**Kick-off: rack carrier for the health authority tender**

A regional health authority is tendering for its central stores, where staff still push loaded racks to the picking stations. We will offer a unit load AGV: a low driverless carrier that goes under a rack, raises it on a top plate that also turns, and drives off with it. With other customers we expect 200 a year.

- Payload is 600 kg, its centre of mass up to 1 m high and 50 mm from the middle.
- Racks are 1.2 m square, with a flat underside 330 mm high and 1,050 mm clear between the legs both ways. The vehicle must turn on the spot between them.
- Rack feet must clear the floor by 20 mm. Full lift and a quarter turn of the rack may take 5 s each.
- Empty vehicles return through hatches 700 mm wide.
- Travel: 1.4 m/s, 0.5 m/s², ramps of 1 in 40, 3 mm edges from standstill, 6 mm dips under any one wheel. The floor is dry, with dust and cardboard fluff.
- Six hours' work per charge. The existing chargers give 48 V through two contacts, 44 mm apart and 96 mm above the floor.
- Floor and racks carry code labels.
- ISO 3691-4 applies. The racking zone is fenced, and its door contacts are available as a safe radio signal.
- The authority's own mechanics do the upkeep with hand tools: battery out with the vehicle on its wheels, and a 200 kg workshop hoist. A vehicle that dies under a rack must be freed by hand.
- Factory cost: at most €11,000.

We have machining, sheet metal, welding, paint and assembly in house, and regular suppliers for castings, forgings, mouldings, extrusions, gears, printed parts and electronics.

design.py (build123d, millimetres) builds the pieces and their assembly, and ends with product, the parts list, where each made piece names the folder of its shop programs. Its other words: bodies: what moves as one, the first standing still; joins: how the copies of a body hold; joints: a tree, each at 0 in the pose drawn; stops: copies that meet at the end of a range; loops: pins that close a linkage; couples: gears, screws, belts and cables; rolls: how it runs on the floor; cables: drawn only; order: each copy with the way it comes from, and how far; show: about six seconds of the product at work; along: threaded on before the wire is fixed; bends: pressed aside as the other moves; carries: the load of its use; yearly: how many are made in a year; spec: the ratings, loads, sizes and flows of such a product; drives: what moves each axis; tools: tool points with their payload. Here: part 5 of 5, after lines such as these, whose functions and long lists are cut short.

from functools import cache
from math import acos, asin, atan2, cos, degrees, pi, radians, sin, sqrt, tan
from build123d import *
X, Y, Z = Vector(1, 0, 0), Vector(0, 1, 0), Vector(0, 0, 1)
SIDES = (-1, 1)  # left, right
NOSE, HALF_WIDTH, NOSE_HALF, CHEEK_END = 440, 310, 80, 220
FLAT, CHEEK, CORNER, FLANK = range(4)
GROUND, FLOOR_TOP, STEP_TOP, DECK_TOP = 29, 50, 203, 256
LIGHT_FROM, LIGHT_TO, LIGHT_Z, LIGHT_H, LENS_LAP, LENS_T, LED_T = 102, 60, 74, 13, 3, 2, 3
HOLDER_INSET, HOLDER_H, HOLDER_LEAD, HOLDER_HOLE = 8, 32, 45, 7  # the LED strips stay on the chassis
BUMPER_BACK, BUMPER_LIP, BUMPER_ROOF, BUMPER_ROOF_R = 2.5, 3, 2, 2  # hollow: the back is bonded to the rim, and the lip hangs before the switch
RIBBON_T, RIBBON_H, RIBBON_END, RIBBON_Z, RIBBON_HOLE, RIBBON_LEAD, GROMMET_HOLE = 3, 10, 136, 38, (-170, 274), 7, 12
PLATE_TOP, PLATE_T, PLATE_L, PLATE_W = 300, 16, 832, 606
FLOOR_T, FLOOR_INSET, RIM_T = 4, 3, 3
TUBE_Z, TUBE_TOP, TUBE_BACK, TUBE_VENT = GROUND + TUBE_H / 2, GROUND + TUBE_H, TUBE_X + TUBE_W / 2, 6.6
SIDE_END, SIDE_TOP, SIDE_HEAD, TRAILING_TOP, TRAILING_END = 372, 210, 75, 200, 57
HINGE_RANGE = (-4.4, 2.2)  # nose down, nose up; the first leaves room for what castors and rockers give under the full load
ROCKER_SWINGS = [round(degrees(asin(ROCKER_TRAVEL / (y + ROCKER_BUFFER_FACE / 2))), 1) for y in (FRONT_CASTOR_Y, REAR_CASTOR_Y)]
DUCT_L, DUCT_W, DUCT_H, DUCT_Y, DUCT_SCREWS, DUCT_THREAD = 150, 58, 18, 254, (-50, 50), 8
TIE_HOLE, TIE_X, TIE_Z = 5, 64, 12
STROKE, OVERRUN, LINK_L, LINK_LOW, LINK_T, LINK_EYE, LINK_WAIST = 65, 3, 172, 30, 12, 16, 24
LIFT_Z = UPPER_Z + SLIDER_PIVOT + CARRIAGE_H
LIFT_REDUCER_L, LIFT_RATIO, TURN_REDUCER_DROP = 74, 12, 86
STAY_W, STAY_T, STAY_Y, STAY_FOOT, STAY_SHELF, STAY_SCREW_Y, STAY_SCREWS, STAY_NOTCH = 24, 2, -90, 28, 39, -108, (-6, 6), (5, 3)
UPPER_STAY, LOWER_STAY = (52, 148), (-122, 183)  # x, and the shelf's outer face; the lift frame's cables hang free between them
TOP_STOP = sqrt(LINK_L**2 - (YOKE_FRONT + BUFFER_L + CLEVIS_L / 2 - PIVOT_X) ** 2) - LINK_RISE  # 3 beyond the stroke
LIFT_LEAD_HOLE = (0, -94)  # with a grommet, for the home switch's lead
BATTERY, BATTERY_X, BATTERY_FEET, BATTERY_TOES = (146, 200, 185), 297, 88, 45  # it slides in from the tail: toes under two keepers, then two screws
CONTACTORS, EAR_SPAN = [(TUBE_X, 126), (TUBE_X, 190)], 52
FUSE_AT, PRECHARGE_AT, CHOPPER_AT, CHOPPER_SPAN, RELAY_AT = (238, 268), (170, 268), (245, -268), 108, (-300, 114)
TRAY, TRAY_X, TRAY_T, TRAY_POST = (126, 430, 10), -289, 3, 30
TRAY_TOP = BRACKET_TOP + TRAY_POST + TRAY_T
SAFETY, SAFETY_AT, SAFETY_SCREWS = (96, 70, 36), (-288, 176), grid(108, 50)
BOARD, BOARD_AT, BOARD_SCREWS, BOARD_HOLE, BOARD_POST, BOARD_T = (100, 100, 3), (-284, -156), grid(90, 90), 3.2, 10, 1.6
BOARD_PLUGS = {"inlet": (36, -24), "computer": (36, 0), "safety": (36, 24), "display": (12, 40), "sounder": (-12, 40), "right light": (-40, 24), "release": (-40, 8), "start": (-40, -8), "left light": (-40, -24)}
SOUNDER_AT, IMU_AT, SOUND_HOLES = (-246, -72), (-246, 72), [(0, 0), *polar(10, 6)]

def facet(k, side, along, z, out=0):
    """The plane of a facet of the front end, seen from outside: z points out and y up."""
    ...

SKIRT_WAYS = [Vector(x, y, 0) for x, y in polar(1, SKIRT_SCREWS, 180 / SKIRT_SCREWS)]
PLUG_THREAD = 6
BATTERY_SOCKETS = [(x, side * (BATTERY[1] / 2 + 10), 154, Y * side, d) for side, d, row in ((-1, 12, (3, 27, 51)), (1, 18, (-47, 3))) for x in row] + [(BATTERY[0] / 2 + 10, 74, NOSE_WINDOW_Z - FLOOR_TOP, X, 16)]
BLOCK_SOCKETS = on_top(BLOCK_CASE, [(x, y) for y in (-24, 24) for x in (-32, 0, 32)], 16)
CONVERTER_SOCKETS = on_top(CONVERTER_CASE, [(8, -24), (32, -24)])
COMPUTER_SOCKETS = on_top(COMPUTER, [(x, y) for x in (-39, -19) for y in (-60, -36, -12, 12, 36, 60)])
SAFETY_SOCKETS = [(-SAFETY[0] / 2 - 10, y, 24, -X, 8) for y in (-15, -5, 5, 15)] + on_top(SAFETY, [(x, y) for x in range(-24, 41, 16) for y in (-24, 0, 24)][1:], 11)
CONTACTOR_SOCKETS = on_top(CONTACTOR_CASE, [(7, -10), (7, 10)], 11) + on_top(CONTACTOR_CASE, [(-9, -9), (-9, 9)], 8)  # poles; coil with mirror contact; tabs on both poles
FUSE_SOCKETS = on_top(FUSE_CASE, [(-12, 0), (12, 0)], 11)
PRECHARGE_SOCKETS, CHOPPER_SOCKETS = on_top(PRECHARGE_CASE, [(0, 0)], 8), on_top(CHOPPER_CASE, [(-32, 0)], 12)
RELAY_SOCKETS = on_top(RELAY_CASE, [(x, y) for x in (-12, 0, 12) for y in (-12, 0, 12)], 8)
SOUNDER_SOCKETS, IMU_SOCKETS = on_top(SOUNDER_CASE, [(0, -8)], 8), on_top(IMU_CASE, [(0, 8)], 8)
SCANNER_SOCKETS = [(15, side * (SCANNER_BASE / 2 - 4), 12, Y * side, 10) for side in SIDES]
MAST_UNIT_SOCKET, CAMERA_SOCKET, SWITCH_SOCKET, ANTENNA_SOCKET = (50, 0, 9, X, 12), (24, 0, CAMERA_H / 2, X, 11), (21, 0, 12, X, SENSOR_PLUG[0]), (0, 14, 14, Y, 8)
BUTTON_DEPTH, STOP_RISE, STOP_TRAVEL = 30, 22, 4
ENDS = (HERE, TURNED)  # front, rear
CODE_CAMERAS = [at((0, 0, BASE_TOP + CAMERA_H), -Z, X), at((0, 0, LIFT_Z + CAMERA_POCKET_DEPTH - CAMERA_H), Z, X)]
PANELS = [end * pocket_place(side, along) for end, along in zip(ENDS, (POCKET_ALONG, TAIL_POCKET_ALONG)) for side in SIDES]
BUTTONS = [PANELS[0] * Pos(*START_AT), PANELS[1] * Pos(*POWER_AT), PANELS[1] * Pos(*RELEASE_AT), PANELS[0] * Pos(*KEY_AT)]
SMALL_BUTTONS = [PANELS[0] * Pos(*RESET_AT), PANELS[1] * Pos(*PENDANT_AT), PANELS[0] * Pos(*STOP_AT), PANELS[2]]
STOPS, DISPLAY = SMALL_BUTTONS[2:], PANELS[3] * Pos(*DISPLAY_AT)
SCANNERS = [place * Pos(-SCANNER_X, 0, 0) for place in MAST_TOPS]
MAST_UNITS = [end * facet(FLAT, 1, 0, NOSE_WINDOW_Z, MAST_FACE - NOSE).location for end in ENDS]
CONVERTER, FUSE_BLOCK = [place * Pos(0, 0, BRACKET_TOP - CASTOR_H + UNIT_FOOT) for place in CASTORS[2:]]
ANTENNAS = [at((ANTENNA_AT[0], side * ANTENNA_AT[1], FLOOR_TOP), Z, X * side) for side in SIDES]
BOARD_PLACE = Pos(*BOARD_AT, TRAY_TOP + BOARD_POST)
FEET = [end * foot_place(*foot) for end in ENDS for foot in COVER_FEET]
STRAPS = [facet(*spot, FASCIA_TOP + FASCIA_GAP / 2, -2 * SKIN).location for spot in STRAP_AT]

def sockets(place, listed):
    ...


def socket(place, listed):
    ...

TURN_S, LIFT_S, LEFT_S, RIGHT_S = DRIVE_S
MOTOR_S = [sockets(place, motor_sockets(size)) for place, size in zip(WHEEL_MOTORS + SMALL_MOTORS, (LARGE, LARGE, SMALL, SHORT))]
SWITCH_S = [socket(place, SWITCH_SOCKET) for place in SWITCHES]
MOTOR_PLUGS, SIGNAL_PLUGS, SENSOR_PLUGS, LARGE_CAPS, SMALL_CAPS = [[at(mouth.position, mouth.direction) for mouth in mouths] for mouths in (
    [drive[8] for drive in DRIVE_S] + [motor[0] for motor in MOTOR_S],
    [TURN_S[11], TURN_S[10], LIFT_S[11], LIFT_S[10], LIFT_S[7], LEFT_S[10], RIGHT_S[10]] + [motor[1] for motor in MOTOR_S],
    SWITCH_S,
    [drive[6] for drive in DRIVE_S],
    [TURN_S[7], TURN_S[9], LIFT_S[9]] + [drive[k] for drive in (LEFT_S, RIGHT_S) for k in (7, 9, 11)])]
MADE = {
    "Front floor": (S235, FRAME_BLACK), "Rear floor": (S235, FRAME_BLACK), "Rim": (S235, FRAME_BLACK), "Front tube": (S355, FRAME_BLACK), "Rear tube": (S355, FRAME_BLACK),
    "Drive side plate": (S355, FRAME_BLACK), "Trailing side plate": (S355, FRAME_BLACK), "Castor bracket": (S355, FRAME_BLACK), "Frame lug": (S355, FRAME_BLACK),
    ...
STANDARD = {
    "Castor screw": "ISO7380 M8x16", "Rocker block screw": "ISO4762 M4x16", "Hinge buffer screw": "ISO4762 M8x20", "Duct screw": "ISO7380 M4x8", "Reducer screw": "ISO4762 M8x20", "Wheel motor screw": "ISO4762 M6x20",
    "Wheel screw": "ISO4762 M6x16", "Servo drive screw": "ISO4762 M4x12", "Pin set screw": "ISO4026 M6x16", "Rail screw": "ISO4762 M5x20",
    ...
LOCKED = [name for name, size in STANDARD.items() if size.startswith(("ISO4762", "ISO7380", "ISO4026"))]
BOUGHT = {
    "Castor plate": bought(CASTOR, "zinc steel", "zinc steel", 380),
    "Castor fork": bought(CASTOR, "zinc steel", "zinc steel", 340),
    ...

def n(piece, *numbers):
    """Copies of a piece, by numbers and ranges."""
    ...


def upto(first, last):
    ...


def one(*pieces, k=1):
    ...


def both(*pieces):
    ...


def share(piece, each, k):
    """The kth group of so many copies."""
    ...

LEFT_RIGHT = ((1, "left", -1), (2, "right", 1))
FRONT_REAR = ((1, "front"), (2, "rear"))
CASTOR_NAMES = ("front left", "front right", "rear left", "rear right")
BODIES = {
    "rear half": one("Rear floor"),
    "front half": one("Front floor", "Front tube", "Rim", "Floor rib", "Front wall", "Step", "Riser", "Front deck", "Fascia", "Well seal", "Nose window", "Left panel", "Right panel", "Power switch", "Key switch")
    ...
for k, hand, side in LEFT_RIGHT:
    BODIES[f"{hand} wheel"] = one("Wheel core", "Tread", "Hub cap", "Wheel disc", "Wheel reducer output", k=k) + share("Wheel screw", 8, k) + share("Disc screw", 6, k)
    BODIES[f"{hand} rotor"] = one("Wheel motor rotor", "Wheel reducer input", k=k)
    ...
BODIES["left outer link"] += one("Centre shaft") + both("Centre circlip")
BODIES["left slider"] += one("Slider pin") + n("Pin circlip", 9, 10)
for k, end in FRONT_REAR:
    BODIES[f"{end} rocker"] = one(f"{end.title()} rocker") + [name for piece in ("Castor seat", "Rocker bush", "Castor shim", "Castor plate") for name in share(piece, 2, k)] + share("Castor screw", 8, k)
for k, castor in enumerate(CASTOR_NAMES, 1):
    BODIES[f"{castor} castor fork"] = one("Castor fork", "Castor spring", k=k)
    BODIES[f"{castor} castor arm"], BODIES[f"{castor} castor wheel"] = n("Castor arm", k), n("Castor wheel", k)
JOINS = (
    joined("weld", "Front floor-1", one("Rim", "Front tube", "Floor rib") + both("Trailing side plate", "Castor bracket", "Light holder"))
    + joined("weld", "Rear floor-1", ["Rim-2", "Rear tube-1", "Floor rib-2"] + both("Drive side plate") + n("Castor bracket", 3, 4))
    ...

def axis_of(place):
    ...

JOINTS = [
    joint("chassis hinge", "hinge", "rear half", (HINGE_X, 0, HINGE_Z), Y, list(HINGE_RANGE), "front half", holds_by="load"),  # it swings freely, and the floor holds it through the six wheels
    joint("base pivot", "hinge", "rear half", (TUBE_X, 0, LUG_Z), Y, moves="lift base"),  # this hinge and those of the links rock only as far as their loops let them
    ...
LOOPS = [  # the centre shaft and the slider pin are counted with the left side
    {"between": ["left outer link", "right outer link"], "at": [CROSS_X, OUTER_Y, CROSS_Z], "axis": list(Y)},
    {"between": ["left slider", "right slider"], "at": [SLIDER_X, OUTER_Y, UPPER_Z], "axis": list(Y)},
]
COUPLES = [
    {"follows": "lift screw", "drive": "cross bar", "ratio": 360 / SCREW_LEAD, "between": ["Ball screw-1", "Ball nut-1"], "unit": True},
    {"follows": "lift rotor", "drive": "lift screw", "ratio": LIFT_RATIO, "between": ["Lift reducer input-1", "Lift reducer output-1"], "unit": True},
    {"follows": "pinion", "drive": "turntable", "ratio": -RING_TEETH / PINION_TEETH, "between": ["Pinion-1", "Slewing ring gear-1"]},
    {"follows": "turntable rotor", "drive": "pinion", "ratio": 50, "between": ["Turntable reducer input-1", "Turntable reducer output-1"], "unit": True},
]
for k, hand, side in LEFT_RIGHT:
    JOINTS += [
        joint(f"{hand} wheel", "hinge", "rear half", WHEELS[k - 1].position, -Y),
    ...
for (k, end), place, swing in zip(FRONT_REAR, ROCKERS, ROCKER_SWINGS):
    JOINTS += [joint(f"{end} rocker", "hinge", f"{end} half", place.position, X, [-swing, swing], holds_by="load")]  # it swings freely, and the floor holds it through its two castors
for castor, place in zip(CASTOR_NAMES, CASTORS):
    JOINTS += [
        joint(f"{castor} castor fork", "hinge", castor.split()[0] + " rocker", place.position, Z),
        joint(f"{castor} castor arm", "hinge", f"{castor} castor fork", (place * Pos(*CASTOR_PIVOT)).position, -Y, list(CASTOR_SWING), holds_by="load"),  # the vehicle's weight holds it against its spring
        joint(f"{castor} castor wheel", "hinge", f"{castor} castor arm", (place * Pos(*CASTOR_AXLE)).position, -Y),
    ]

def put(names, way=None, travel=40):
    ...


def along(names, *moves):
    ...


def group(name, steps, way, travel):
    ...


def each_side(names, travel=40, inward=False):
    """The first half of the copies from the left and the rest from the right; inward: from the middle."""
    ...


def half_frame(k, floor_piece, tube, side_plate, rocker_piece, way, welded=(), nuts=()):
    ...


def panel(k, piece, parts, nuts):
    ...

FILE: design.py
def mast(k, piece, back, unit, way):
    steps = [put(one(piece)), put(one("Safety scanner", "Scanner cap", k=k), Z), put(one(back), -way), put(share("Scanner screw", 2, k), -Z, 150), put(unit, way), put(share("Mast unit screw", 2, k), -way)]
    return group(f"mast {k}", steps, way, 80) + [put(share("Mast screw", 2, k), Z, 130)]


def inside(names, places, way=lambda place: -axis_of(place)):
    """What is welded on a cover from inside."""
    return [put([name], way(place), 30) for name, place in zip(names, places)]


def cover_fittings(k, collars):
    return [*inside(share("Cover foot", 6, k), FEET[6 * k - 6:], lambda place: place.x_axis.direction), *inside(collars, PANELS[2 * k - 2:]), *inside(share("Pocket lug", 2, k), PANELS[2 * k - 2:]), put(n("Well seal", k), Z)]


def bushed(name, link, bushes, way):
    return group(name, [put(link), put(bushes, Y, 20)], way, 60)


ORDER = half_frame(2, "Rear floor", "Rear tube", "Drive side plate", "Rear rocker", X, nuts=both("Battery nut"))
ORDER += group("front frame", half_frame(1, "Front floor", "Front tube", "Trailing side plate", "Front rocker", -X, both("Light holder")) + each_side(both("Hinge bush"), 20), -X, 120) + [put(both("Hinge shim"), -Z, 60)]
ORDER += each_side(n("Hinge pin", 1, 2)) + each_side(n("Hinge circlip", 1, 2), 20, True) + each_side(n("Hinge buffer", 1, 2), 20, True) + each_side(n("Hinge buffer screw", 1, 2), 40, True)
ORDER += [put(n("Cable duct", 1, 2), Z), put(share("Duct screw", 4, 1) + share("Keeper screw", 6, 1), Z)]
for k, hand, side in LEFT_RIGHT:
    ORDER += [put(n("Servo drive", k, k + 2), -Y * side), put(share("Servo drive screw", 2, k) + share("Servo drive screw", 2, k + 2), -Y * side, 50)]
for piece, places in (("Large socket cap", LARGE_CAPS), ("Small socket cap", SMALL_CAPS)):
    ORDER += [put(n(piece, k), axis_of(place)) for k, place in enumerate(places, 1)]

# The lift is built and pinned on the bench, without skirt and top plate
LIFT_STEPS = [put(one("Lift base")), put(both("Side beam"), Z), put(n("Front ear", 1, 3), -Y, 30), put(n("Front ear", 2, 4), Y, 30), *each_side(both("Chassis bush"), 20), put(both("Yoke dowel"), Z),
              put(one("Code camera"), Z), put(share("Camera screw", 4, 1), -Z)]
LIFT_STEPS += [put(n("Rail", 1, 2), Z), put(share("Rail screw", 6, 1), Z), put(n("Carriage", 1, 2), X, 100), put(one("Cross bar"), Z), put(share("Cross bar screw", 8, 1), Z, 60)]
LIFT_STEPS += [*group("yoke", [put(one("Yoke")), put(n("Lift buffer", 1, 2), X)], Z, 60), put(share("Yoke screw", 4, 1), -Z)]
LIFT_STEPS += [put(one("Ball screw", "Ball nut"), X, 260), put(share("Ball nut screw", 4, 1), X), put(one("Bearing outer ring", "Bearing inner ring"), -X, 80),
               put(one("Bearing outer ring", "Bearing inner ring", k=2), -X, 80), put(one("Lock nut"), -X, 60), put(one("Bearing shim"), -X, 60), put(one("Bearing clamp ring"), -X, 60), put(one("Coupling"), -X)]
LIFT_STEPS += group("lift gearhead", [put(one("Motor bell")), put(one("Lift reducer", "Lift reducer input", "Lift reducer output"), -X, 50), put(share("Gearhead screw", 4, 1), X, 80)], -X, 70)
LIFT_STEPS += [put(share("Bell screw", 4, 1), -X, 140), put(one("Lift motor", "Lift motor rotor"), -X), put(share("Motor screw", 4, 1), -X, 130)]
for k, hand, side in LEFT_RIGHT:
    out = Y * side
    LIFT_STEPS += [*bushed(f"{hand} outer link", n("Scissor link", k), share("Link bush", 2, k) + n("Centre bush", k), Z), put(n("Foot pin", k), out, 60), put(n("Pin set screw", k), Z)]
    LIFT_STEPS += [*bushed(f"{hand} inner link", n("Scissor link", k + 2), share("Link bush", 2, k + 2) + n("Centre bush", k + 2), Z), put(n("Foot pin", k + 2), out, 60), put(n("Pin set screw", k + 2), Z)]
LIFT_STEPS += [put(both("Limit switch") + one("Lower cable stay"), Z), put(share("Switch screw", 4, 1) + both("Stay screw"), Z)]
LIFT_STEPS += [put(both("Link spacer"), Z, 60), put(one("Centre shaft"), -Y, 160), *each_side(both("Centre circlip"), 20)]
for k in upto(1, 4):
    LIFT_STEPS += group(f"post {k}", [put(n("Post foot", k)), put(n("Guide post", k), Z, 50), put(n("Post screw", k), -Z, 60)], Z, 40)
LIFT_STEPS += [put(share("Guide screw", 16, 1), Z, 100), put(share("Lift pad", 4, 1), Z, 160)]
for k, hand, side in LEFT_RIGHT:
    LIFT_STEPS += [*bushed(f"{hand} swing link", n("Swing link", k), share("Swing bush", 2, k), -X), put(n("Link pin", k + 4), Y * side), put(n("Pin circlip", k + 4), -Y * side, 20)]

FRAME_STEPS = [put(one("Lift plate")), put(n("Code camera", 2), -Z), put(one("Home switch"), Z), put(share("Camera screw", 4, 2) + n("Switch screw", 5, 6), Z),
               put(one("Camera window"), Z), put(one("Lead grommet"), -Z)]
FRAME_STEPS += [put(one("Turntable reducer", "Turntable reducer input", "Turntable reducer output"), -Z), put(share("Gearhead screw", 4, 2), Z), put(one("Turntable motor", "Turntable motor rotor"), -Y),
                put(share("Motor screw", 4, 2), -Y, 130), put(one("Pinion"), Z), put(one("Pinion washer"), Z), put(one("Pinion screw"), Z)]
FRAME_STEPS += [put(one("Slewing ring gear", "Slewing ring inner"), Z), put(share("Inner ring screw", 12, 1), Z), put(n("Rail", 3, 4), -Z), put(share("Rail screw", 6, 2), -Z),
                along(n("Carriage", 3, 4), -X * 160, -Z * 60), put(share("Clevis dowel", 4, 1), -Z), put(both("Slider clevis", "Pivot clevis"), -Z), put(share("Slider screw", 8, 1) + share("Pivot screw", 8, 1), -Z, 80)]
for k in upto(1, 4):
    FRAME_STEPS += group(f"guide {k}", [put(n("Guide housing", k)), put(n("Guide bush", k), -Z), put(n("Guide bush", k + 4), Z, 60)], -Z, 40)
FRAME_STEPS += [put(share("Guide screw", 16, 2), -Z, 130), put(one("Upper cable stay"), -Z), put(n("Stay screw", 3, 4), -Z)]
LIFT_STEPS += [*group("lift frame", FRAME_STEPS, Z, 180), put(one("Clevis pin", "Slider pin"), -Y, 280), *each_side(n("Pin circlip", 7, 9, 8, 10), 20)]
ORDER += group("lift module", LIFT_STEPS, Z, 250)
ORDER += [along(n("Link pin", k, k + 2), Y * side * 100, Z * 200) for k, hand, side in LEFT_RIGHT] + each_side(n("Pin circlip", 1, 3, 2, 4), 20, True)

# The drive units go in from outside, past the fitted lift; they come out the same way
for k, hand, side in LEFT_RIGHT:
    out = Y * side
    ORDER += group(f"{hand} drive", [put(one("Wheel reducer", "Wheel reducer input", "Wheel reducer output", k=k)), put(one("Wheel motor", "Wheel motor rotor", k=k), -out, 45),
                                     put(share("Wheel motor screw", 4, k), -out, 150)], out, 230) + [put(share("Reducer screw", 6, k), out)]
    ORDER += group(f"{hand} wheel", [put(n("Wheel core", k)), put(n("Tread", k), out, 60)], out, 70)  # the tread is moulded on its keyed core
    ORDER += [put(share("Wheel screw", 8, k), out), put(n("Hub cap", k), out), put(n("Wheel disc", k), out), put(share("Disc screw", 6, k), out)]

# Every plug is reached with the lift in place
PLUG_AXES = {f"{piece} plug-{k}": axis_of(place) for piece, places in (("Motor", MOTOR_PLUGS), ("Signal", SIGNAL_PLUGS), ("Sensor", SENSOR_PLUGS)) for k, place in enumerate(places, 1)}
for names, moves in (
    (n("Signal plug", 8, 9), (Z * 13, X * 300)),
    *[(n("Motor plug", k + 4), (Z * 13, X * 100, Y * side * 60, Z * 200)) for k, hand, side in LEFT_RIGHT],
    (both("Sensor plug"), (Z * 20, X * 300)),
    (n("Signal plug", 11) + n("Motor plug", 8), (Z * 40, X * 300)),
    (n("Signal plug", 2, 4, 5), (-X * 36, Z * 200)),
    (n("Signal plug", 6, 7), (X * 36, Z * 200)),
    (n("Motor plug", upto(1, 4), 7) + n("Signal plug", 1, 3, 10) + n("Sensor plug", 3), (Z * 200,)),
):
    ORDER += [along([name], PLUG_AXES[name] * (PLUG_THREAD + 5), *moves) for name in names]

ORDER += [along(both("Contactor"), Z * 65, X * 60), put(both("Antenna") + one("Main fuse", "Precharge resistor", "Brake chopper", "Sounder", "Inertial sensor"), Z, 110), put(share("Floor unit screw", 18, 1), Z, 110)]
ORDER += [put(one("Skirt"), Z, 100), *[put(n("Skirt screw", k), way, 20) for k, way in enumerate(SKIRT_WAYS, 1)]]
ORDER += [put(one("Fuse block", "Converter"), Z, 60), put(share("Power unit screw", 8, 1), Z, 60), put(one("Battery"), X, 260), put(both("Battery screw"), Z, 200)]
ORDER += [put(share("Tray standoff", 4, 1), Z), *group("tray", [put(one("Control tray")), put(share("Controller nut", 10, 1) + share("Board nut", 4, 1), -Z)], Z, 40)]
ORDER += [put(share("Tray screw", 4, 1), Z), put(one("Computer", "Safety controller", "Brake relay"), Z), put(share("Controller screw", 10, 1), Z, 60),
          put(share("Board standoff", 4, 1), Z), put(one("Interface board"), Z), put(share("Board screw", 4, 1), Z)]
ORDER += mast(1, "Scanner mast", "Scanner back", one("Depth camera"), -X) + mast(2, "Tail mast", "Tail scanner back", one("Charging block", "Plus contact", "Minus contact"), X)
ORDER += panel(1, "Left panel", [one("Push button", "Key switch", "Reset button"), one("Emergency stop body", "Emergency stop head")], n("Large panel nut", 1, 4) + n("Small panel nut", 1, 3))
ORDER += panel(2, "Right panel", [one("Power switch", "Pendant socket") + n("Push button", 2)], n("Large panel nut", 2, 3) + n("Small panel nut", 2))
ORDER += panel(3, "Tail panel", [one("Emergency stop body", "Emergency stop head", k=2)], n("Small panel nut", 4)) + panel(4, "Display panel", [one("Display")], both("Display screw"))
ORDER += [put(both("LED strip"), -X), put(both("Grommet"), -Z)]
for k, way in ((1, -X), (2, X)):
    ORDER += group(f"bumper {k}", [put(n("Bumper", k)), put(n("Ribbon switch", k), -Z)], way, 340)
ORDER += each_side(n("Bumper screw", 1, 4, 2, 3))
ORDER += [put(one("Undertray"), -Z), put(share("Undertray screw", 4, 1), -Z)]
ORDER += [*group("plate", [put(one("Top plate")), put(one("Camera sleeve", "Home flag screw"), -Z)], Z, 40), put(share("Plate screw", 8, 1), Z), put(share("Screw cap", 8, 1), Z)]

# The covers carry no leads. Each slides on from its end with the vehicle on its wheels, and two screws in its pockets lock it
FRONT_COVER_STEPS = [put(one("Front wall")), put(one("Step"), Z, 60), put(one("Riser"), Z, 60), put(one("Front deck"), Z), *inside(share("Fascia strap", 5, 1), STRAPS), put(one("Fascia"), -X),
                     *cover_fittings(1, both("Pocket collar")), *each_side(both("Side window"), 20, True), put(one("Nose window"), X, 20),
                     *[put(n("Light lens", k), -facet(CHEEK, side, 0, 0).z_dir, 20) for k, hand, side in LEFT_RIGHT]]
ORDER += group("front cover", FRONT_COVER_STEPS, -X, 450)
ORDER += group("rear cover", [put(one("Rear wall")), put(one("Tail step"), Z, 60), put(both("Tail riser"), Z, 60), put(one("Rear deck"), Z), *cover_fittings(2, both("Tail collar"))], X, 450)
ORDER += [put(n("Cover screw", k), axis_of(place)) for k, place in enumerate(PANELS, 1)]

# Supply rails
#   48 V power: LiFePO4 battery, 100 A at peak, through the 80 A fuse and two contactors in series to the fuse block, which gives each of the four servo drives a 30 A outlet.
#     The drives draw at most 30 A for each wheel, 15 A for the lift and 8 A for the turntable: 86 A with the auxiliary rail. The battery's plugs isolate it.
#     The first contactor closes alone and charges the drives through 22 ohm across the second (2.4 A, 0.13 s); the second follows after 1 s.
#     The chopper on the left drive's terminals takes the braking energy that a full battery or an open contactor can't (940 J, 1.2 kW).
#     The dock charges the battery with 12 A; a diode keeps the bare contacts dead.
#   48 V auxiliary: the battery's switched and fused outlet, 2.6 A, to the converter. The power switch wakes the battery's protection board.
#   24 V: converter, 4.6 A of its 10 A, to the interface board. The board feeds the computer and its cameras (1.5 A), the lights, sounder and display (0.2 A),
#     and the safety controller (2.9 A), which feeds the scanners, the contactors' coils, the brake relay and, along the control chain, the drives' logic and brakes.
# Drivers and inputs
#   Each motor (wheels 20 A, 50 A at peak; lift 11 A, limited to 14 A; turntable 6 A, limited to 9 A), with its brake and encoder: its own servo drive.
#     The lift's 14 A give 18 N m at the coupling (25), 20.6 kN on the screw and a static equivalent of 5.4 kN on one bearing (8); the limit falls with height, to keep 12 kN at the plate.
#   Limit switches: lift drive. Home switch: turntable drive. Drives and battery: one control chain of CAN, safe stop and 24 V.
#   Both stop buttons, ribbon switches and scanners, key switch, reset button, the contactors' mirror contacts and the wheel encoders, repeated by their drives: safety controller.
#     It picks the scanners' fields by safe speed and direction. The scanners avoid collisions, but aren't counted as the guard for people: above 0.05 m/s the vehicle runs
#     only in a closed zone, whose door switches reach the safety controller as a safe telegram over the radio link. An open door or a lost link stops it.
#     The pendant's three-position enabling switch reaches the safety controller the same way, over the pendant socket's data lead.
#     In bends the safety controller stops the vehicle above 0.4 m/s2 sideways, worked out from both wheels' speeds.
#     With a door open, on the pendant, and for the last 100 of docking, where the fields are off, the safely limited speed is 0.05 m/s, and the ribbon switches are the guard.
#     A ribbon switch stops the wheels at peak current, as hard as the tyres grip (2 m/s2): 1.0 in 20 ms of reaction and 0.6 of braking, of the 5.5 left before the cover; 0.95 J.
#     Every other stop is a safe stop 1 on a watched ramp (wheels 1 m/s2). At standstill the brakes close and the torque goes off.
#     Stop buttons and ribbon switches then open both contactors too. The brakes close at speed only if the ramp or the supply fails.
#   Brake release: the key switch has the positions run, pendant, free wheels and free top. The brake relay gives 24 V only if, on both channels, the key stands at one of the last two,
#     the release button is held, and the safety controller enables it. That takes safe standstill first (or, with a dead drive, 5 s with brakes closed and contactors open),
#     and a button that was open before. A stop button, a ribbon switch or more than 0.3 m/s takes the enable away, and the brakes close. In run, button and relay can do nothing.
#     Free wheels feeds both wheel brakes, to push the vehicle. Free top feeds the brakes of turntable and lift: the plate turns by hand, and a raised rack sinks
#     against the lift motor's shorted winding in about two minutes. With a flat battery, a 24 V pack on the pendant socket feeds relay and safety controller, under the same rules.
#   Start button, lights, sounder and display: interface board, which talks to the computer over RS-485.
#   Scanners' data, cameras, inertial sensor, antennas and pendant socket: computer. There is no fan.
# Each cable is a list of runs; a run is fixed to one body, and the cable hangs free from one run to the next
# The harness's ties and stick-on saddles, and all plugs but those of the motors, encoders and position switches, are left out
FRONT, REAR, BASE, FRAME = "front half", "rear half", "lift base", "lift frame"
PLUS, MINUS, PAIR = (7, "red rubber"), (7, "black rubber"), (8, "dark grey rubber")  # 16 mm2; 2 x 4 mm2
MOTOR, SMALL_MOTOR_CABLE, ENCODER = (12, "orange rubber"), (10, "orange rubber"), (6, "green rubber")  # 4 x 2.5 or 4 x 1.5 mm2 with a brake pair and a screen; 4 pairs
SPEED = (5, "green rubber")  # 2 pairs
LOW_VOLTS, CONTROL, DATA, SAFE, LEAD = (6, "blue rubber"), (5, "purple rubber"), (4, "grey rubber"), (4, "yellow rubber"), (3, "black rubber")
BEND, DUCT_Z = 3, SIDE_TOP + 8  # bend radius in diameters; the cables lie flat in the ducts, well under the decks' seam, and are tied at both ends
LOOP_FRONT, LOOP_REAR, LOOP_TOP, LOOP_LEG, LOOP_ANGLE = -205, -100, 238, 28, 35  # the slack for the hinge's swing hangs ahead of the ducts
BOW_END = (-8, 0, 2)  # the front drives' cables rise in a slack bow, and come down to the ducts' front ties


def run(body, *way):
    """A socket and how far the cable leaves it straight, or a point; corners; and the same at the far end."""
    corners = []
    for k, step in enumerate(way):
        if isinstance(step, (int, float)):
            mouth = way[0] if k == 1 and isinstance(way[0], Axis) else way[-1]
            corners.append(mouth.position + mouth.direction * step)
        else:
            corners.append(step.position if isinstance(step, Axis) else Vector(step))
    return body, corners


def cable(kind, *runs):
    d, finish = kind
    through = []
    for body, corners in runs:
        ways = [(b - a).normalized() for a, b in zip(corners, corners[1:])]
        points = [(corners[0], ways[0])]
        for corner, a, b in zip(corners[1:], ways, ways[1:]):
            half = radians(a.get_angle(b)) / 2
            reach, bulge = BEND * d * tan(half), BEND * d * (1 / cos(half) - 1)
            points += [(corner - a * reach, a), (corner + (b - a).normalized() * bulge, (a + b).normalized()), (corner + b * reach, b)] if half > 0.3 else [(corner - a * reach, a), (corner + b * reach, b)]
        points.append((corners[-1], ways[-1]))
        through += [[body, list(spot), list(way)] for (spot, way), (last, _) in zip(points, [(Vector(), 0), *points]) if (spot - last).length > 1]
    return {"d": d, "finish": finish, "through": through}


def over_hinge(y, front, rear):
    """The two runs of a cable that hangs in a loop between the front half and a duct, and passes that to the rear."""
    top, bend = Vector(LOOP_FRONT, y, LOOP_TOP), Vector(LOOP_REAR, y, DUCT_Z)
    rise = Vector(cos(radians(LOOP_ANGLE)), 0, sin(radians(LOOP_ANGLE)))
    return run(FRONT, *front, top, top - Z * LOOP_LEG), run(REAR, bend - rise * LOOP_LEG, bend, (TIE_X, y, DUCT_Z), *rear)


def from_drive(y, front, rear):
    """The two runs of a cable that bows from a front drive's socket to a duct, and passes that to the rear."""
    tie = Vector(-TIE_X, y, DUCT_Z)
    return run(FRONT, *front), run(REAR, tie + BOW_END, tie, (TIE_X, y, DUCT_Z), *rear)


def over_stays(y, d, upper, lower):
    """The two runs of a cable that is tied to both stays, and hangs free between them."""
    return run(FRAME, *upper, (UPPER_STAY[0] - STAY_W / 2, y, STAY_CABLE_Z)), run(BASE, (LOWER_STAY[0] + STAY_W / 2, y, LOWER_STAY[1] + d), *[(x, y, LOWER_STAY[1] + z) for x, z in lower])


STAY_CABLE_Z = LIFT_Z - TURN_REDUCER_DROP
BATTERY_S, FUSE_S = sockets(Pos(BATTERY_X, 0, FLOOR_TOP), BATTERY_SOCKETS), sockets(Pos(*FUSE_AT, FLOOR_TOP), FUSE_SOCKETS)
CONTACTOR_S = [sockets(Pos(x, y, TUBE_TOP), CONTACTOR_SOCKETS) for x, y in CONTACTORS]
PRECHARGE_S, CHOPPER_S = socket(Pos(*PRECHARGE_AT, FLOOR_TOP), *PRECHARGE_SOCKETS), socket(Pos(*CHOPPER_AT, FLOOR_TOP), *CHOPPER_SOCKETS)
BLOCK_S, CONVERTER_S = sockets(FUSE_BLOCK, BLOCK_SOCKETS), sockets(CONVERTER, CONVERTER_SOCKETS)
COMPUTER_S, SAFETY_S = sockets(Pos(TRAY_X, 0, TRAY_TOP), COMPUTER_SOCKETS), sockets(Pos(*SAFETY_AT, TRAY_TOP), SAFETY_SOCKETS)
RELAY_S = sockets(Pos(*RELAY_AT, TRAY_TOP), RELAY_SOCKETS)
BOARD_S = {name: socket(BOARD_PLACE, (x, y, BOARD_T + 2, Z)) for name, (x, y) in BOARD_PLUGS.items()}
SCANNER_S = [sockets(place, SCANNER_SOCKETS) for place in SCANNERS]
DEPTH_S, CHARGE_S = [socket(place, MAST_UNIT_SOCKET) for place in MAST_UNITS]
CAMERA_S = [socket(place, CAMERA_SOCKET) for place in CODE_CAMERAS]
ANTENNA_S = [socket(place, ANTENNA_SOCKET) for place in ANTENNAS]
SOUNDER_S, IMU_S = socket(Pos(*SOUNDER_AT, FLOOR_TOP), *SOUNDER_SOCKETS), socket(Pos(*IMU_AT, FLOOR_TOP), *IMU_SOCKETS)
START_S, POWER_S, RELEASE_S, RESET_S, *STOP_S = [socket(place, (0, 0, -BUTTON_DEPTH, -Z)) for place in BUTTONS[:3] + SMALL_BUTTONS[:1] + STOPS]
KEY_S, KEY_RELEASE_S = sockets(BUTTONS[3], [(x, 0, -BUTTON_DEPTH, -Z) for x in (0, -6)])
PENDANT_DATA_S, PENDANT_POWER_S = sockets(SMALL_BUTTONS[1], [(0, y, -BUTTON_DEPTH, -Z) for y in (-3, 3)])
DISPLAY_S = socket(DISPLAY, (0, 0, -20, -Z))
LIGHT_S = [socket(facet(CORNER, side, HOLDER_LEAD, LIGHT_Z).location, (0, 0, -HOLDER_INSET, -Z)) for side in SIDES]
RIBBON_S = [socket(end, (RIBBON_HOLE[0], HALF_WIDTH - FLOOR_INSET + BUMPER_BACK, RIBBON_Z, -Y)) for end in ENDS]

CABLES = [
    # 48 V
    cable(PLUS, run(REAR, BATTERY_S[3], 158, FUSE_S[1])),  # battery plus to main fuse
    cable(PLUS, run(REAR, FUSE_S[0], 84, 49, CONTACTOR_S[0][0])),  # main fuse to first contactor
    cable(PLUS, run(REAR, CONTACTOR_S[0][1], 24, 24, CONTACTOR_S[1][0])),  # first to second contactor
    cable(PLUS, run(REAR, CONTACTOR_S[1][1], 74, 24, BLOCK_S[3])),  # second contactor to fuse block
    cable(DATA, run(REAR, PRECHARGE_S, 96, 63, CONTACTOR_S[1][3])),  # precharge resistor across the second contactor
    cable(MINUS, run(REAR, BATTERY_S[4], 49, BLOCK_S[1])),  # battery minus to fuse block
    cable(PAIR, run(REAR, CHARGE_S, 24, BATTERY_S[5])),  # charging contacts to battery
    cable(LOW_VOLTS, run(REAR, BATTERY_S[0], 20, 39, CONVERTER_S[0])),  # battery to converter
    cable(LEAD, *over_hinge(-262, (POWER_S, 14, (-354, 122, 166), (-354, -228, 166), (-230, -262, 166), (-230, -262, LOOP_TOP)), ((348, -262, 228), 100, BATTERY_S[2]))),  # power switch to battery
    cable(PAIR, run(REAR, BLOCK_S[0], 81, (268, -222, 244), 83, LEFT_S[1])),  # fuse block to left drive
    cable(PAIR, run(REAR, BLOCK_S[4], 52, 54, RIGHT_S[2])),  # fuse block to right drive
    cable(PAIR, *from_drive(-232, (TURN_S[1], 3), ((DUCT_L / 2, -232, DUCT_Z), (140, -231, 244), (332, -231, 244), 81, BLOCK_S[2]))),  # fuse block to turntable drive
    cable(PAIR, *from_drive(232, (LIFT_S[1], 3), ((DUCT_L / 2, 232, DUCT_Z), (140, 231, 244), (200, 231, 244), 81, BLOCK_S[5]))),  # fuse block to lift drive
    cable(PAIR, run(REAR, CHOPPER_S, 80, 29, LEFT_S[2])),  # brake chopper to left drive
    # Motors, brakes, encoders and switches; all pass 10 or more under the skirt's lowest place
    cable(MOTOR, run(REAR, MOTOR_S[0][0], 122, LEFT_S[8])),  # left drive to its motor and brake
    cable(MOTOR, run(REAR, MOTOR_S[1][0], 122, RIGHT_S[8])),  # right drive to its motor and brake
    cable(ENCODER, run(REAR, MOTOR_S[0][1], 52, 107, LEFT_S[10])),  # left drive to its encoder
    cable(ENCODER, run(REAR, MOTOR_S[1][1], 52, 107, RIGHT_S[10])),  # right drive to its encoder
    cable(SMALL_MOTOR_CABLE, *over_stays(-100, 5, (MOTOR_S[3][0],), ((-170, 5), (-170, -27))), run(FRONT, (-170, -100, 132), 92, TURN_S[8])),  # turntable drive to its motor and brake
    cable(ENCODER, *over_stays(-122, 3, (MOTOR_S[3][1],), ((-154, 3), (-154, -17))), run(FRONT, (-154, -122, 150), (-154, -122, 130), 42, TURN_S[11])),  # turntable drive to its encoder
    cable(LEAD, *over_stays(-115, 2, (SWITCH_S[2], 36, (-44, -88, 266), (*LIFT_LEAD_HOLE, 266), (*LIFT_LEAD_HOLE, 226), (30, -115, 226), (82, -115, 226), (82, -115, 155)), ((-146, 2), (-146, -14))),
          run(FRONT, (-146, -115, 150), (-146, -115, 130), 62, TURN_S[10])),  # home switch to turntable drive
    cable(SMALL_MOTOR_CABLE, run(BASE, MOTOR_S[2][0], 62, (-280, 100, 112)), run(FRONT, (-215, 101, 102), 88, LIFT_S[8])),  # lift drive to its motor and brake
    cable(ENCODER, run(BASE, MOTOR_S[2][1], 50, (-322, 100, 122)), run(FRONT, (-270, 104, 130), 88, LIFT_S[11])),  # lift drive to its encoder
    cable(LEAD, run(BASE, SWITCH_S[0], 36, (41.5, 77, 154), (30, 104, 154), (-60, 104, 154)), run(FRONT, (-110, 112, 140), (-134, 112, 130), LIFT_S[10])),  # upper limit switch to lift drive
    cable(LEAD, run(BASE, SWITCH_S[1], 36, (162, 77, 154), (130, 112, 154), (-50, 112, 154)), run(FRONT, (-90, 120, 110), (-100, 120, 100), 72, LIFT_S[7])),  # lower limit switch to lift drive
    # Control chain
    cable(DATA, run(FRONT, COMPUTER_S[11], 28, 36, SAFETY_S[6])),  # computer to safety controller
    cable(CONTROL, run(FRONT, SAFETY_S[15], 51, (-248, -188, 248), (-200, -226, 206), 45, TURN_S[5])),  # safety controller to turntable drive
    cable(CONTROL, *from_drive(-239, (TURN_S[3], 10, (-107, -226, 185)), (57, LEFT_S[3]))),  # turntable drive to left drive
    cable(DATA, run(REAR, LEFT_S[0], 48, (150, -200, 222), (324, -200, 222), 40, BATTERY_S[1])),  # left drive to battery's CAN
    cable(CONTROL, run(FRONT, SAFETY_S[17], 18, 54, LIFT_S[5])),  # safety controller to lift drive
    cable(CONTROL, *from_drive(239, (LIFT_S[3], 10, (-107, 226, 185)), (57, RIGHT_S[3]))),  # lift drive to right drive
    # Stop circuit
    cable(SPEED, *over_hinge(-245, (SAFETY_S[9], 49, (-280, -245, 246)), ((104, -245, DUCT_Z), 57, LEFT_S[4]))),  # left wheel's speed to safety controller
    cable(SPEED, *over_hinge(245, (SAFETY_S[13], 41, (-244, 245, LOOP_TOP)), ((104, 245, DUCT_Z), 57, RIGHT_S[4]))),  # right wheel's speed to safety controller
    cable(SAFE, *over_hinge(260, (SAFETY_S[16], 31, (-248, 260, 228)), ((300, 260, 228), (346, 252, 153), 84, SCANNER_S[1][0]))),  # safety controller to rear scanner
    cable(SAFE, *over_hinge(265, (SAFETY_S[14], 31, (-264, 265, 228)), ((326, 265, 228), (360, 200, 176), (360, 146, 176), 16, STOP_S[1]))),  # safety controller to rear stop button
    cable(SAFE, run(FRONT, SAFETY_S[3], 42, 110, SCANNER_S[0][1])),  # safety controller to front scanner
    cable(SAFE, run(FRONT, SAFETY_S[0], 13, (-359, -160, 175), 14, STOP_S[0])),  # safety controller to front stop button
    cable(SAFE, *over_hinge(275, (SAFETY_S[8], 31, (-296, 275, 228)), ((191, 275, 228), (191, 275, 192), (191, 128, 192), 52, CONTACTOR_S[0][2]))),  # safety controller to first contactor's coil and mirror contact
    cable(SAFE, *over_hinge(270, (SAFETY_S[11], 31, (-280, 270, 228)), ((183, 270, 228), (183, 270, 185), 72, CONTACTOR_S[1][2]))),  # safety controller to second contactor's coil and mirror contact
    cable(LEAD, run(FRONT, RIBBON_S[0], 35.5, (-170, 274, 163), (-240, 274, 163), (-280, 274, 210), 13, SAFETY_S[5])),  # front ribbon switch to safety controller
    cable(LEAD, *over_hinge(-277, (SAFETY_S[7], 41, (-296, -277, 238)), ((170, -277, 228), 35.5, RIBBON_S[1]))),  # safety controller to rear ribbon switch
    cable(LEAD, run(FRONT, SAFETY_S[1], 21, (-367, -130, 171), 12, RESET_S)),  # safety controller to reset button
    cable(LEAD, run(FRONT, SAFETY_S[2], 28, (-374, 150, 154), (-370, -118, 154), 12, KEY_S)),  # safety controller to key switch
    # Brake release
    cable(LEAD, run(FRONT, SAFETY_S[4], 12, 18, RELAY_S[5])),  # safety controller to brake relay
    cable(LEAD, run(FRONT, RELAY_S[0], 12, (-344, 96, 203), (-344, 96, 183), (-377, 96, 183), (-377, 96, 150), 12, RELEASE_S)),  # brake relay to its button
    cable(LEAD, run(FRONT, RELAY_S[1], 12, (-356, 114, 203), (-353, 108, 172), (-353, -96, 172), (-366, -112, 162), 14, KEY_RELEASE_S)),  # brake relay to key switch
    cable(LEAD, run(FRONT, RELAY_S[2], 12, (-342, 132, 203), (-342, 132, 164), (-357, 160, 164), 14, PENDANT_POWER_S)),  # brake relay to pendant socket
    cable(LEAD, *over_hinge(-250, (RELAY_S[6], 40, (-288, -250, 231)), ((140, -250, 228), 67, LEFT_S[5]))),  # brake relay to left wheel's brake
    cable(LEAD, *over_hinge(250, (RELAY_S[8], 18, (-226, 126, 209), (-226, 250, 209), (-226, 250, LOOP_TOP)), ((140, 250, 228), 67, RIGHT_S[5]))),  # brake relay to right wheel's brake
    cable(LEAD, run(FRONT, RELAY_S[4], 30, (-218, 120, 221), (-190, 236, 200), (-160, 236, 196), 35, LIFT_S[4])),  # brake relay to lift's brake
    cable(LEAD, run(FRONT, RELAY_S[7], 20, (-242, 104, 211), (-242, -60, 211), (-226, -190, 196), (-190, -236, 196), (-160, -236, 196), 35, TURN_S[4])),  # brake relay to turntable's brake
    cable(LEAD, run(FRONT, BOARD_S["release"], 62, (-302, -100, 227), 36, RELAY_S[3])),  # brake relay to interface board
    # 24 V, lights and buttons
    cable(LOW_VOLTS, *over_hinge(-256, (BOARD_S["inlet"], 56, (-248, -256, 221)), ((332, -256, 228), 30, CONVERTER_S[1]))),  # converter to interface board
    cable(CONTROL, run(FRONT, BOARD_S["computer"], 50, (-308, -156, 215), (-308, -110, 220), 15, COMPUTER_S[6])),  # interface board to computer
    cable(CONTROL, run(FRONT, BOARD_S["safety"], 74, (-256, 100, 238), 36, SAFETY_S[12])),  # interface board to safety controller
    cable(DATA, *over_hinge(-272, (BOARD_S["display"], 42, (-272, -272, 207)), ((326, -272, 228), (358, -200, 176), (358, -152, 176), 22, DISPLAY_S))),  # interface board to display
    cable(LEAD, run(FRONT, BOARD_S["start"], 20, (-374, -150, 184), (-374, -94, 184), 12, START_S)),  # interface board to start button
    cable(LEAD, run(FRONT, BOARD_S["left light"], 20, (-366, -246, 184), 11, LIGHT_S[0])),  # interface board to left light
    cable(LEAD, run(FRONT, BOARD_S["right light"], 30, (-368, -132, 194), (-368, 246, 194), 11, LIGHT_S[1])),  # interface board to right light
    cable(LEAD, run(FRONT, BOARD_S["sounder"], 14, (-296, -96, 179), (-296, -96, 159), (-222, -96, 159), (-222, -96, 122), 36, SOUNDER_S)),  # interface board to sounder
    # Navigation
    cable(DATA, *over_stays(-110, 2, (CAMERA_S[1], 70, (137, 0, 230), (137, -110, 230), (92, -110, 230), (92, -110, 155)), ((-144, 2), (-160, -14))),
          run(FRONT, (-204, -110, 166), (-228, -110, 166), (-228, -110, 216), (-228, -12, 216), 12, COMPUTER_S[8])),  # upward camera to computer
    cable(DATA, *over_hinge(255, (COMPUTER_S[9], 12, (-234, 12, 217), (-234, 50, 217), (-234, 100, 246), (-234, 255, 246)), ((120, 255, 228), (150, 255, 200), (151, 186, 200), (151, 186, 58), (160, 130, 58))),
          run(BASE, (160, 50, 58), 136, CAMERA_S[0])),  # computer to floor camera
    cable(DATA, *over_hinge(-267, (COMPUTER_S[7], 16, (-264, -36, 221), (-264, -267, 238)), ((300, -267, 228), (346, -252, 153), 84, SCANNER_S[1][1]))),  # computer to rear scanner
    cable(DATA, run(FRONT, COMPUTER_S[1], 16, (-340, -84, 221), (-340, -84, 188), 63, SCANNER_S[0][0])),  # computer to front scanner
    cable(DATA, run(FRONT, COMPUTER_S[2], 16, (-356, -12, 221), (-356, -64, 221), (-356, -64, 180), (-420, -66, 180), 16, DEPTH_S)),  # computer to depth camera
    cable(DATA, run(FRONT, COMPUTER_S[4], 16, (-363, 36, 221), (-363, 76, 221), (-363, 76, 138), (-328, 76, 138), (-328, 166, 125), 5, PENDANT_DATA_S)),  # computer to pendant socket
    cable(LEAD, run(FRONT, COMPUTER_S[3], 17, (-223, 24, 222), (-223, 24, 143), (-246, 50, 143), (-246, 50, 116), 38, IMU_S)),  # computer to inertial sensor
    cable(LEAD, run(FRONT, COMPUTER_S[0], 10, (-349, -60, 215), (-349, -60, 157), (-349, -228, 157), (-224, -296, 157), 10, ANTENNA_S[0])),  # computer to left antenna
    cable(LEAD, run(FRONT, COMPUTER_S[5], 10, (-350, 60, 215), (-350, 60, 157), (-350, 228, 157), (-224, 296, 157), 10, ANTENNA_S[1])),  # computer to right antenna
]

product = {
    "name": "Unit load AGV, 600 kg, with lifting and turning top plate",
    "yearly": 200,
    "pieces": {
        **{name: {"folder": name.lower().replace(" ", "_"), "material": material, "finish": finish} for name, (material, finish) in MADE.items()},
        **{name: {"bought": size + " with nylon patch" * (name in LOCKED)} for name, size in STANDARD.items()},
        "Disc screw": {"bought": "ISO10642 M4x12 with nylon patch", "finish": "#dcdcdc stainless steel"},
        "Cover screw": {"bought": "ISO7380 M4x8 with nylon patch", "finish": "blackened steel"},
        **BOUGHT,
    },
    "bodies": BODIES,
    "joins": JOINS,
    "joints": JOINTS,
    "loops": LOOPS,
    "couples": COUPLES,
    "bends": [one("Castor spring", "Castor arm", k=k) for k in upto(1, 4)],
    "stops": [
        *[{"joint": "chassis hinge", "at": end, "between": ["Trailing side plate-1", "Hinge buffer-1"]} for end in HINGE_RANGE],
        *[{"joint": f"{end} rocker", "at": side * ROCKER_SWINGS[k - 1], "between": one("Castor seat", "Rocker buffer", k=2 * (k - 1) + j)} for k, end in FRONT_REAR for j, hand, side in LEFT_RIGHT],
        {"joint": "lift", "at": -OVERRUN, "between": ["Guide housing-1", "Lift pad-1"]},
        {"joint": "lift", "at": TOP_STOP, "between": ["Cross bar-1", "Lift buffer-1"]},
    ],
    "drives": [
        *[{"joint": f"{hand} wheel", "by": one("Wheel motor", "Wheel motor rotor", k=k), "rated": 45, "peak": 110, "speed": 900, "brake": True} for k, hand, side in LEFT_RIGHT],
        {"joint": "lift", "by": one("Lift motor", "Lift motor rotor"), "rated": 9000, "peak": 12000, "speed": 20, "brake": True},  # forces at the lowest point, the peak at the limit of 14 A; the speed is the mean of 36 at the bottom and 11 at the top
        {"joint": "turntable", "by": one("Turntable motor", "Turntable motor rotor"), "rated": 120, "peak": 240, "speed": 48, "brake": True},  # the current limit and the brake's 224 N m both stay within the reducer's rating
    ],
    "tools": [{"on": "Top plate-1", "at": [0, 0, PLATE_TOP], "payload_kg": 600}],
    "rolls": {"along": [-1, 0, 0], "wheels": [*[[f"{hand} wheel", f"Tread-{k}"] for k, hand, side in LEFT_RIGHT], *[[f"{castor} castor wheel", f"Castor wheel-{k}"] for k, castor in enumerate(CASTOR_NAMES, 1)]]},
    "cables": CABLES,
    "order": ORDER,
    "show": [
        {"move": {"roll": 400}, "seconds": 1.5},
        {"move": {"lift": STROKE}, "seconds": 1.5},
        {"move": {"turntable": 180}, "seconds": 2},
        {"move": {"roll": 0}, "seconds": 1.5},
        {"move": {"lift": 0}, "seconds": 1},
    ],
    "carries": [{"on": ["Top plate-1"], "newtons": 5886}],
    "spec": {"size": [894, 634, 300], "grams": 160000, "volts": 48, "watts": 160, "run_hours": 6},  # watts: the mean over a shift
}
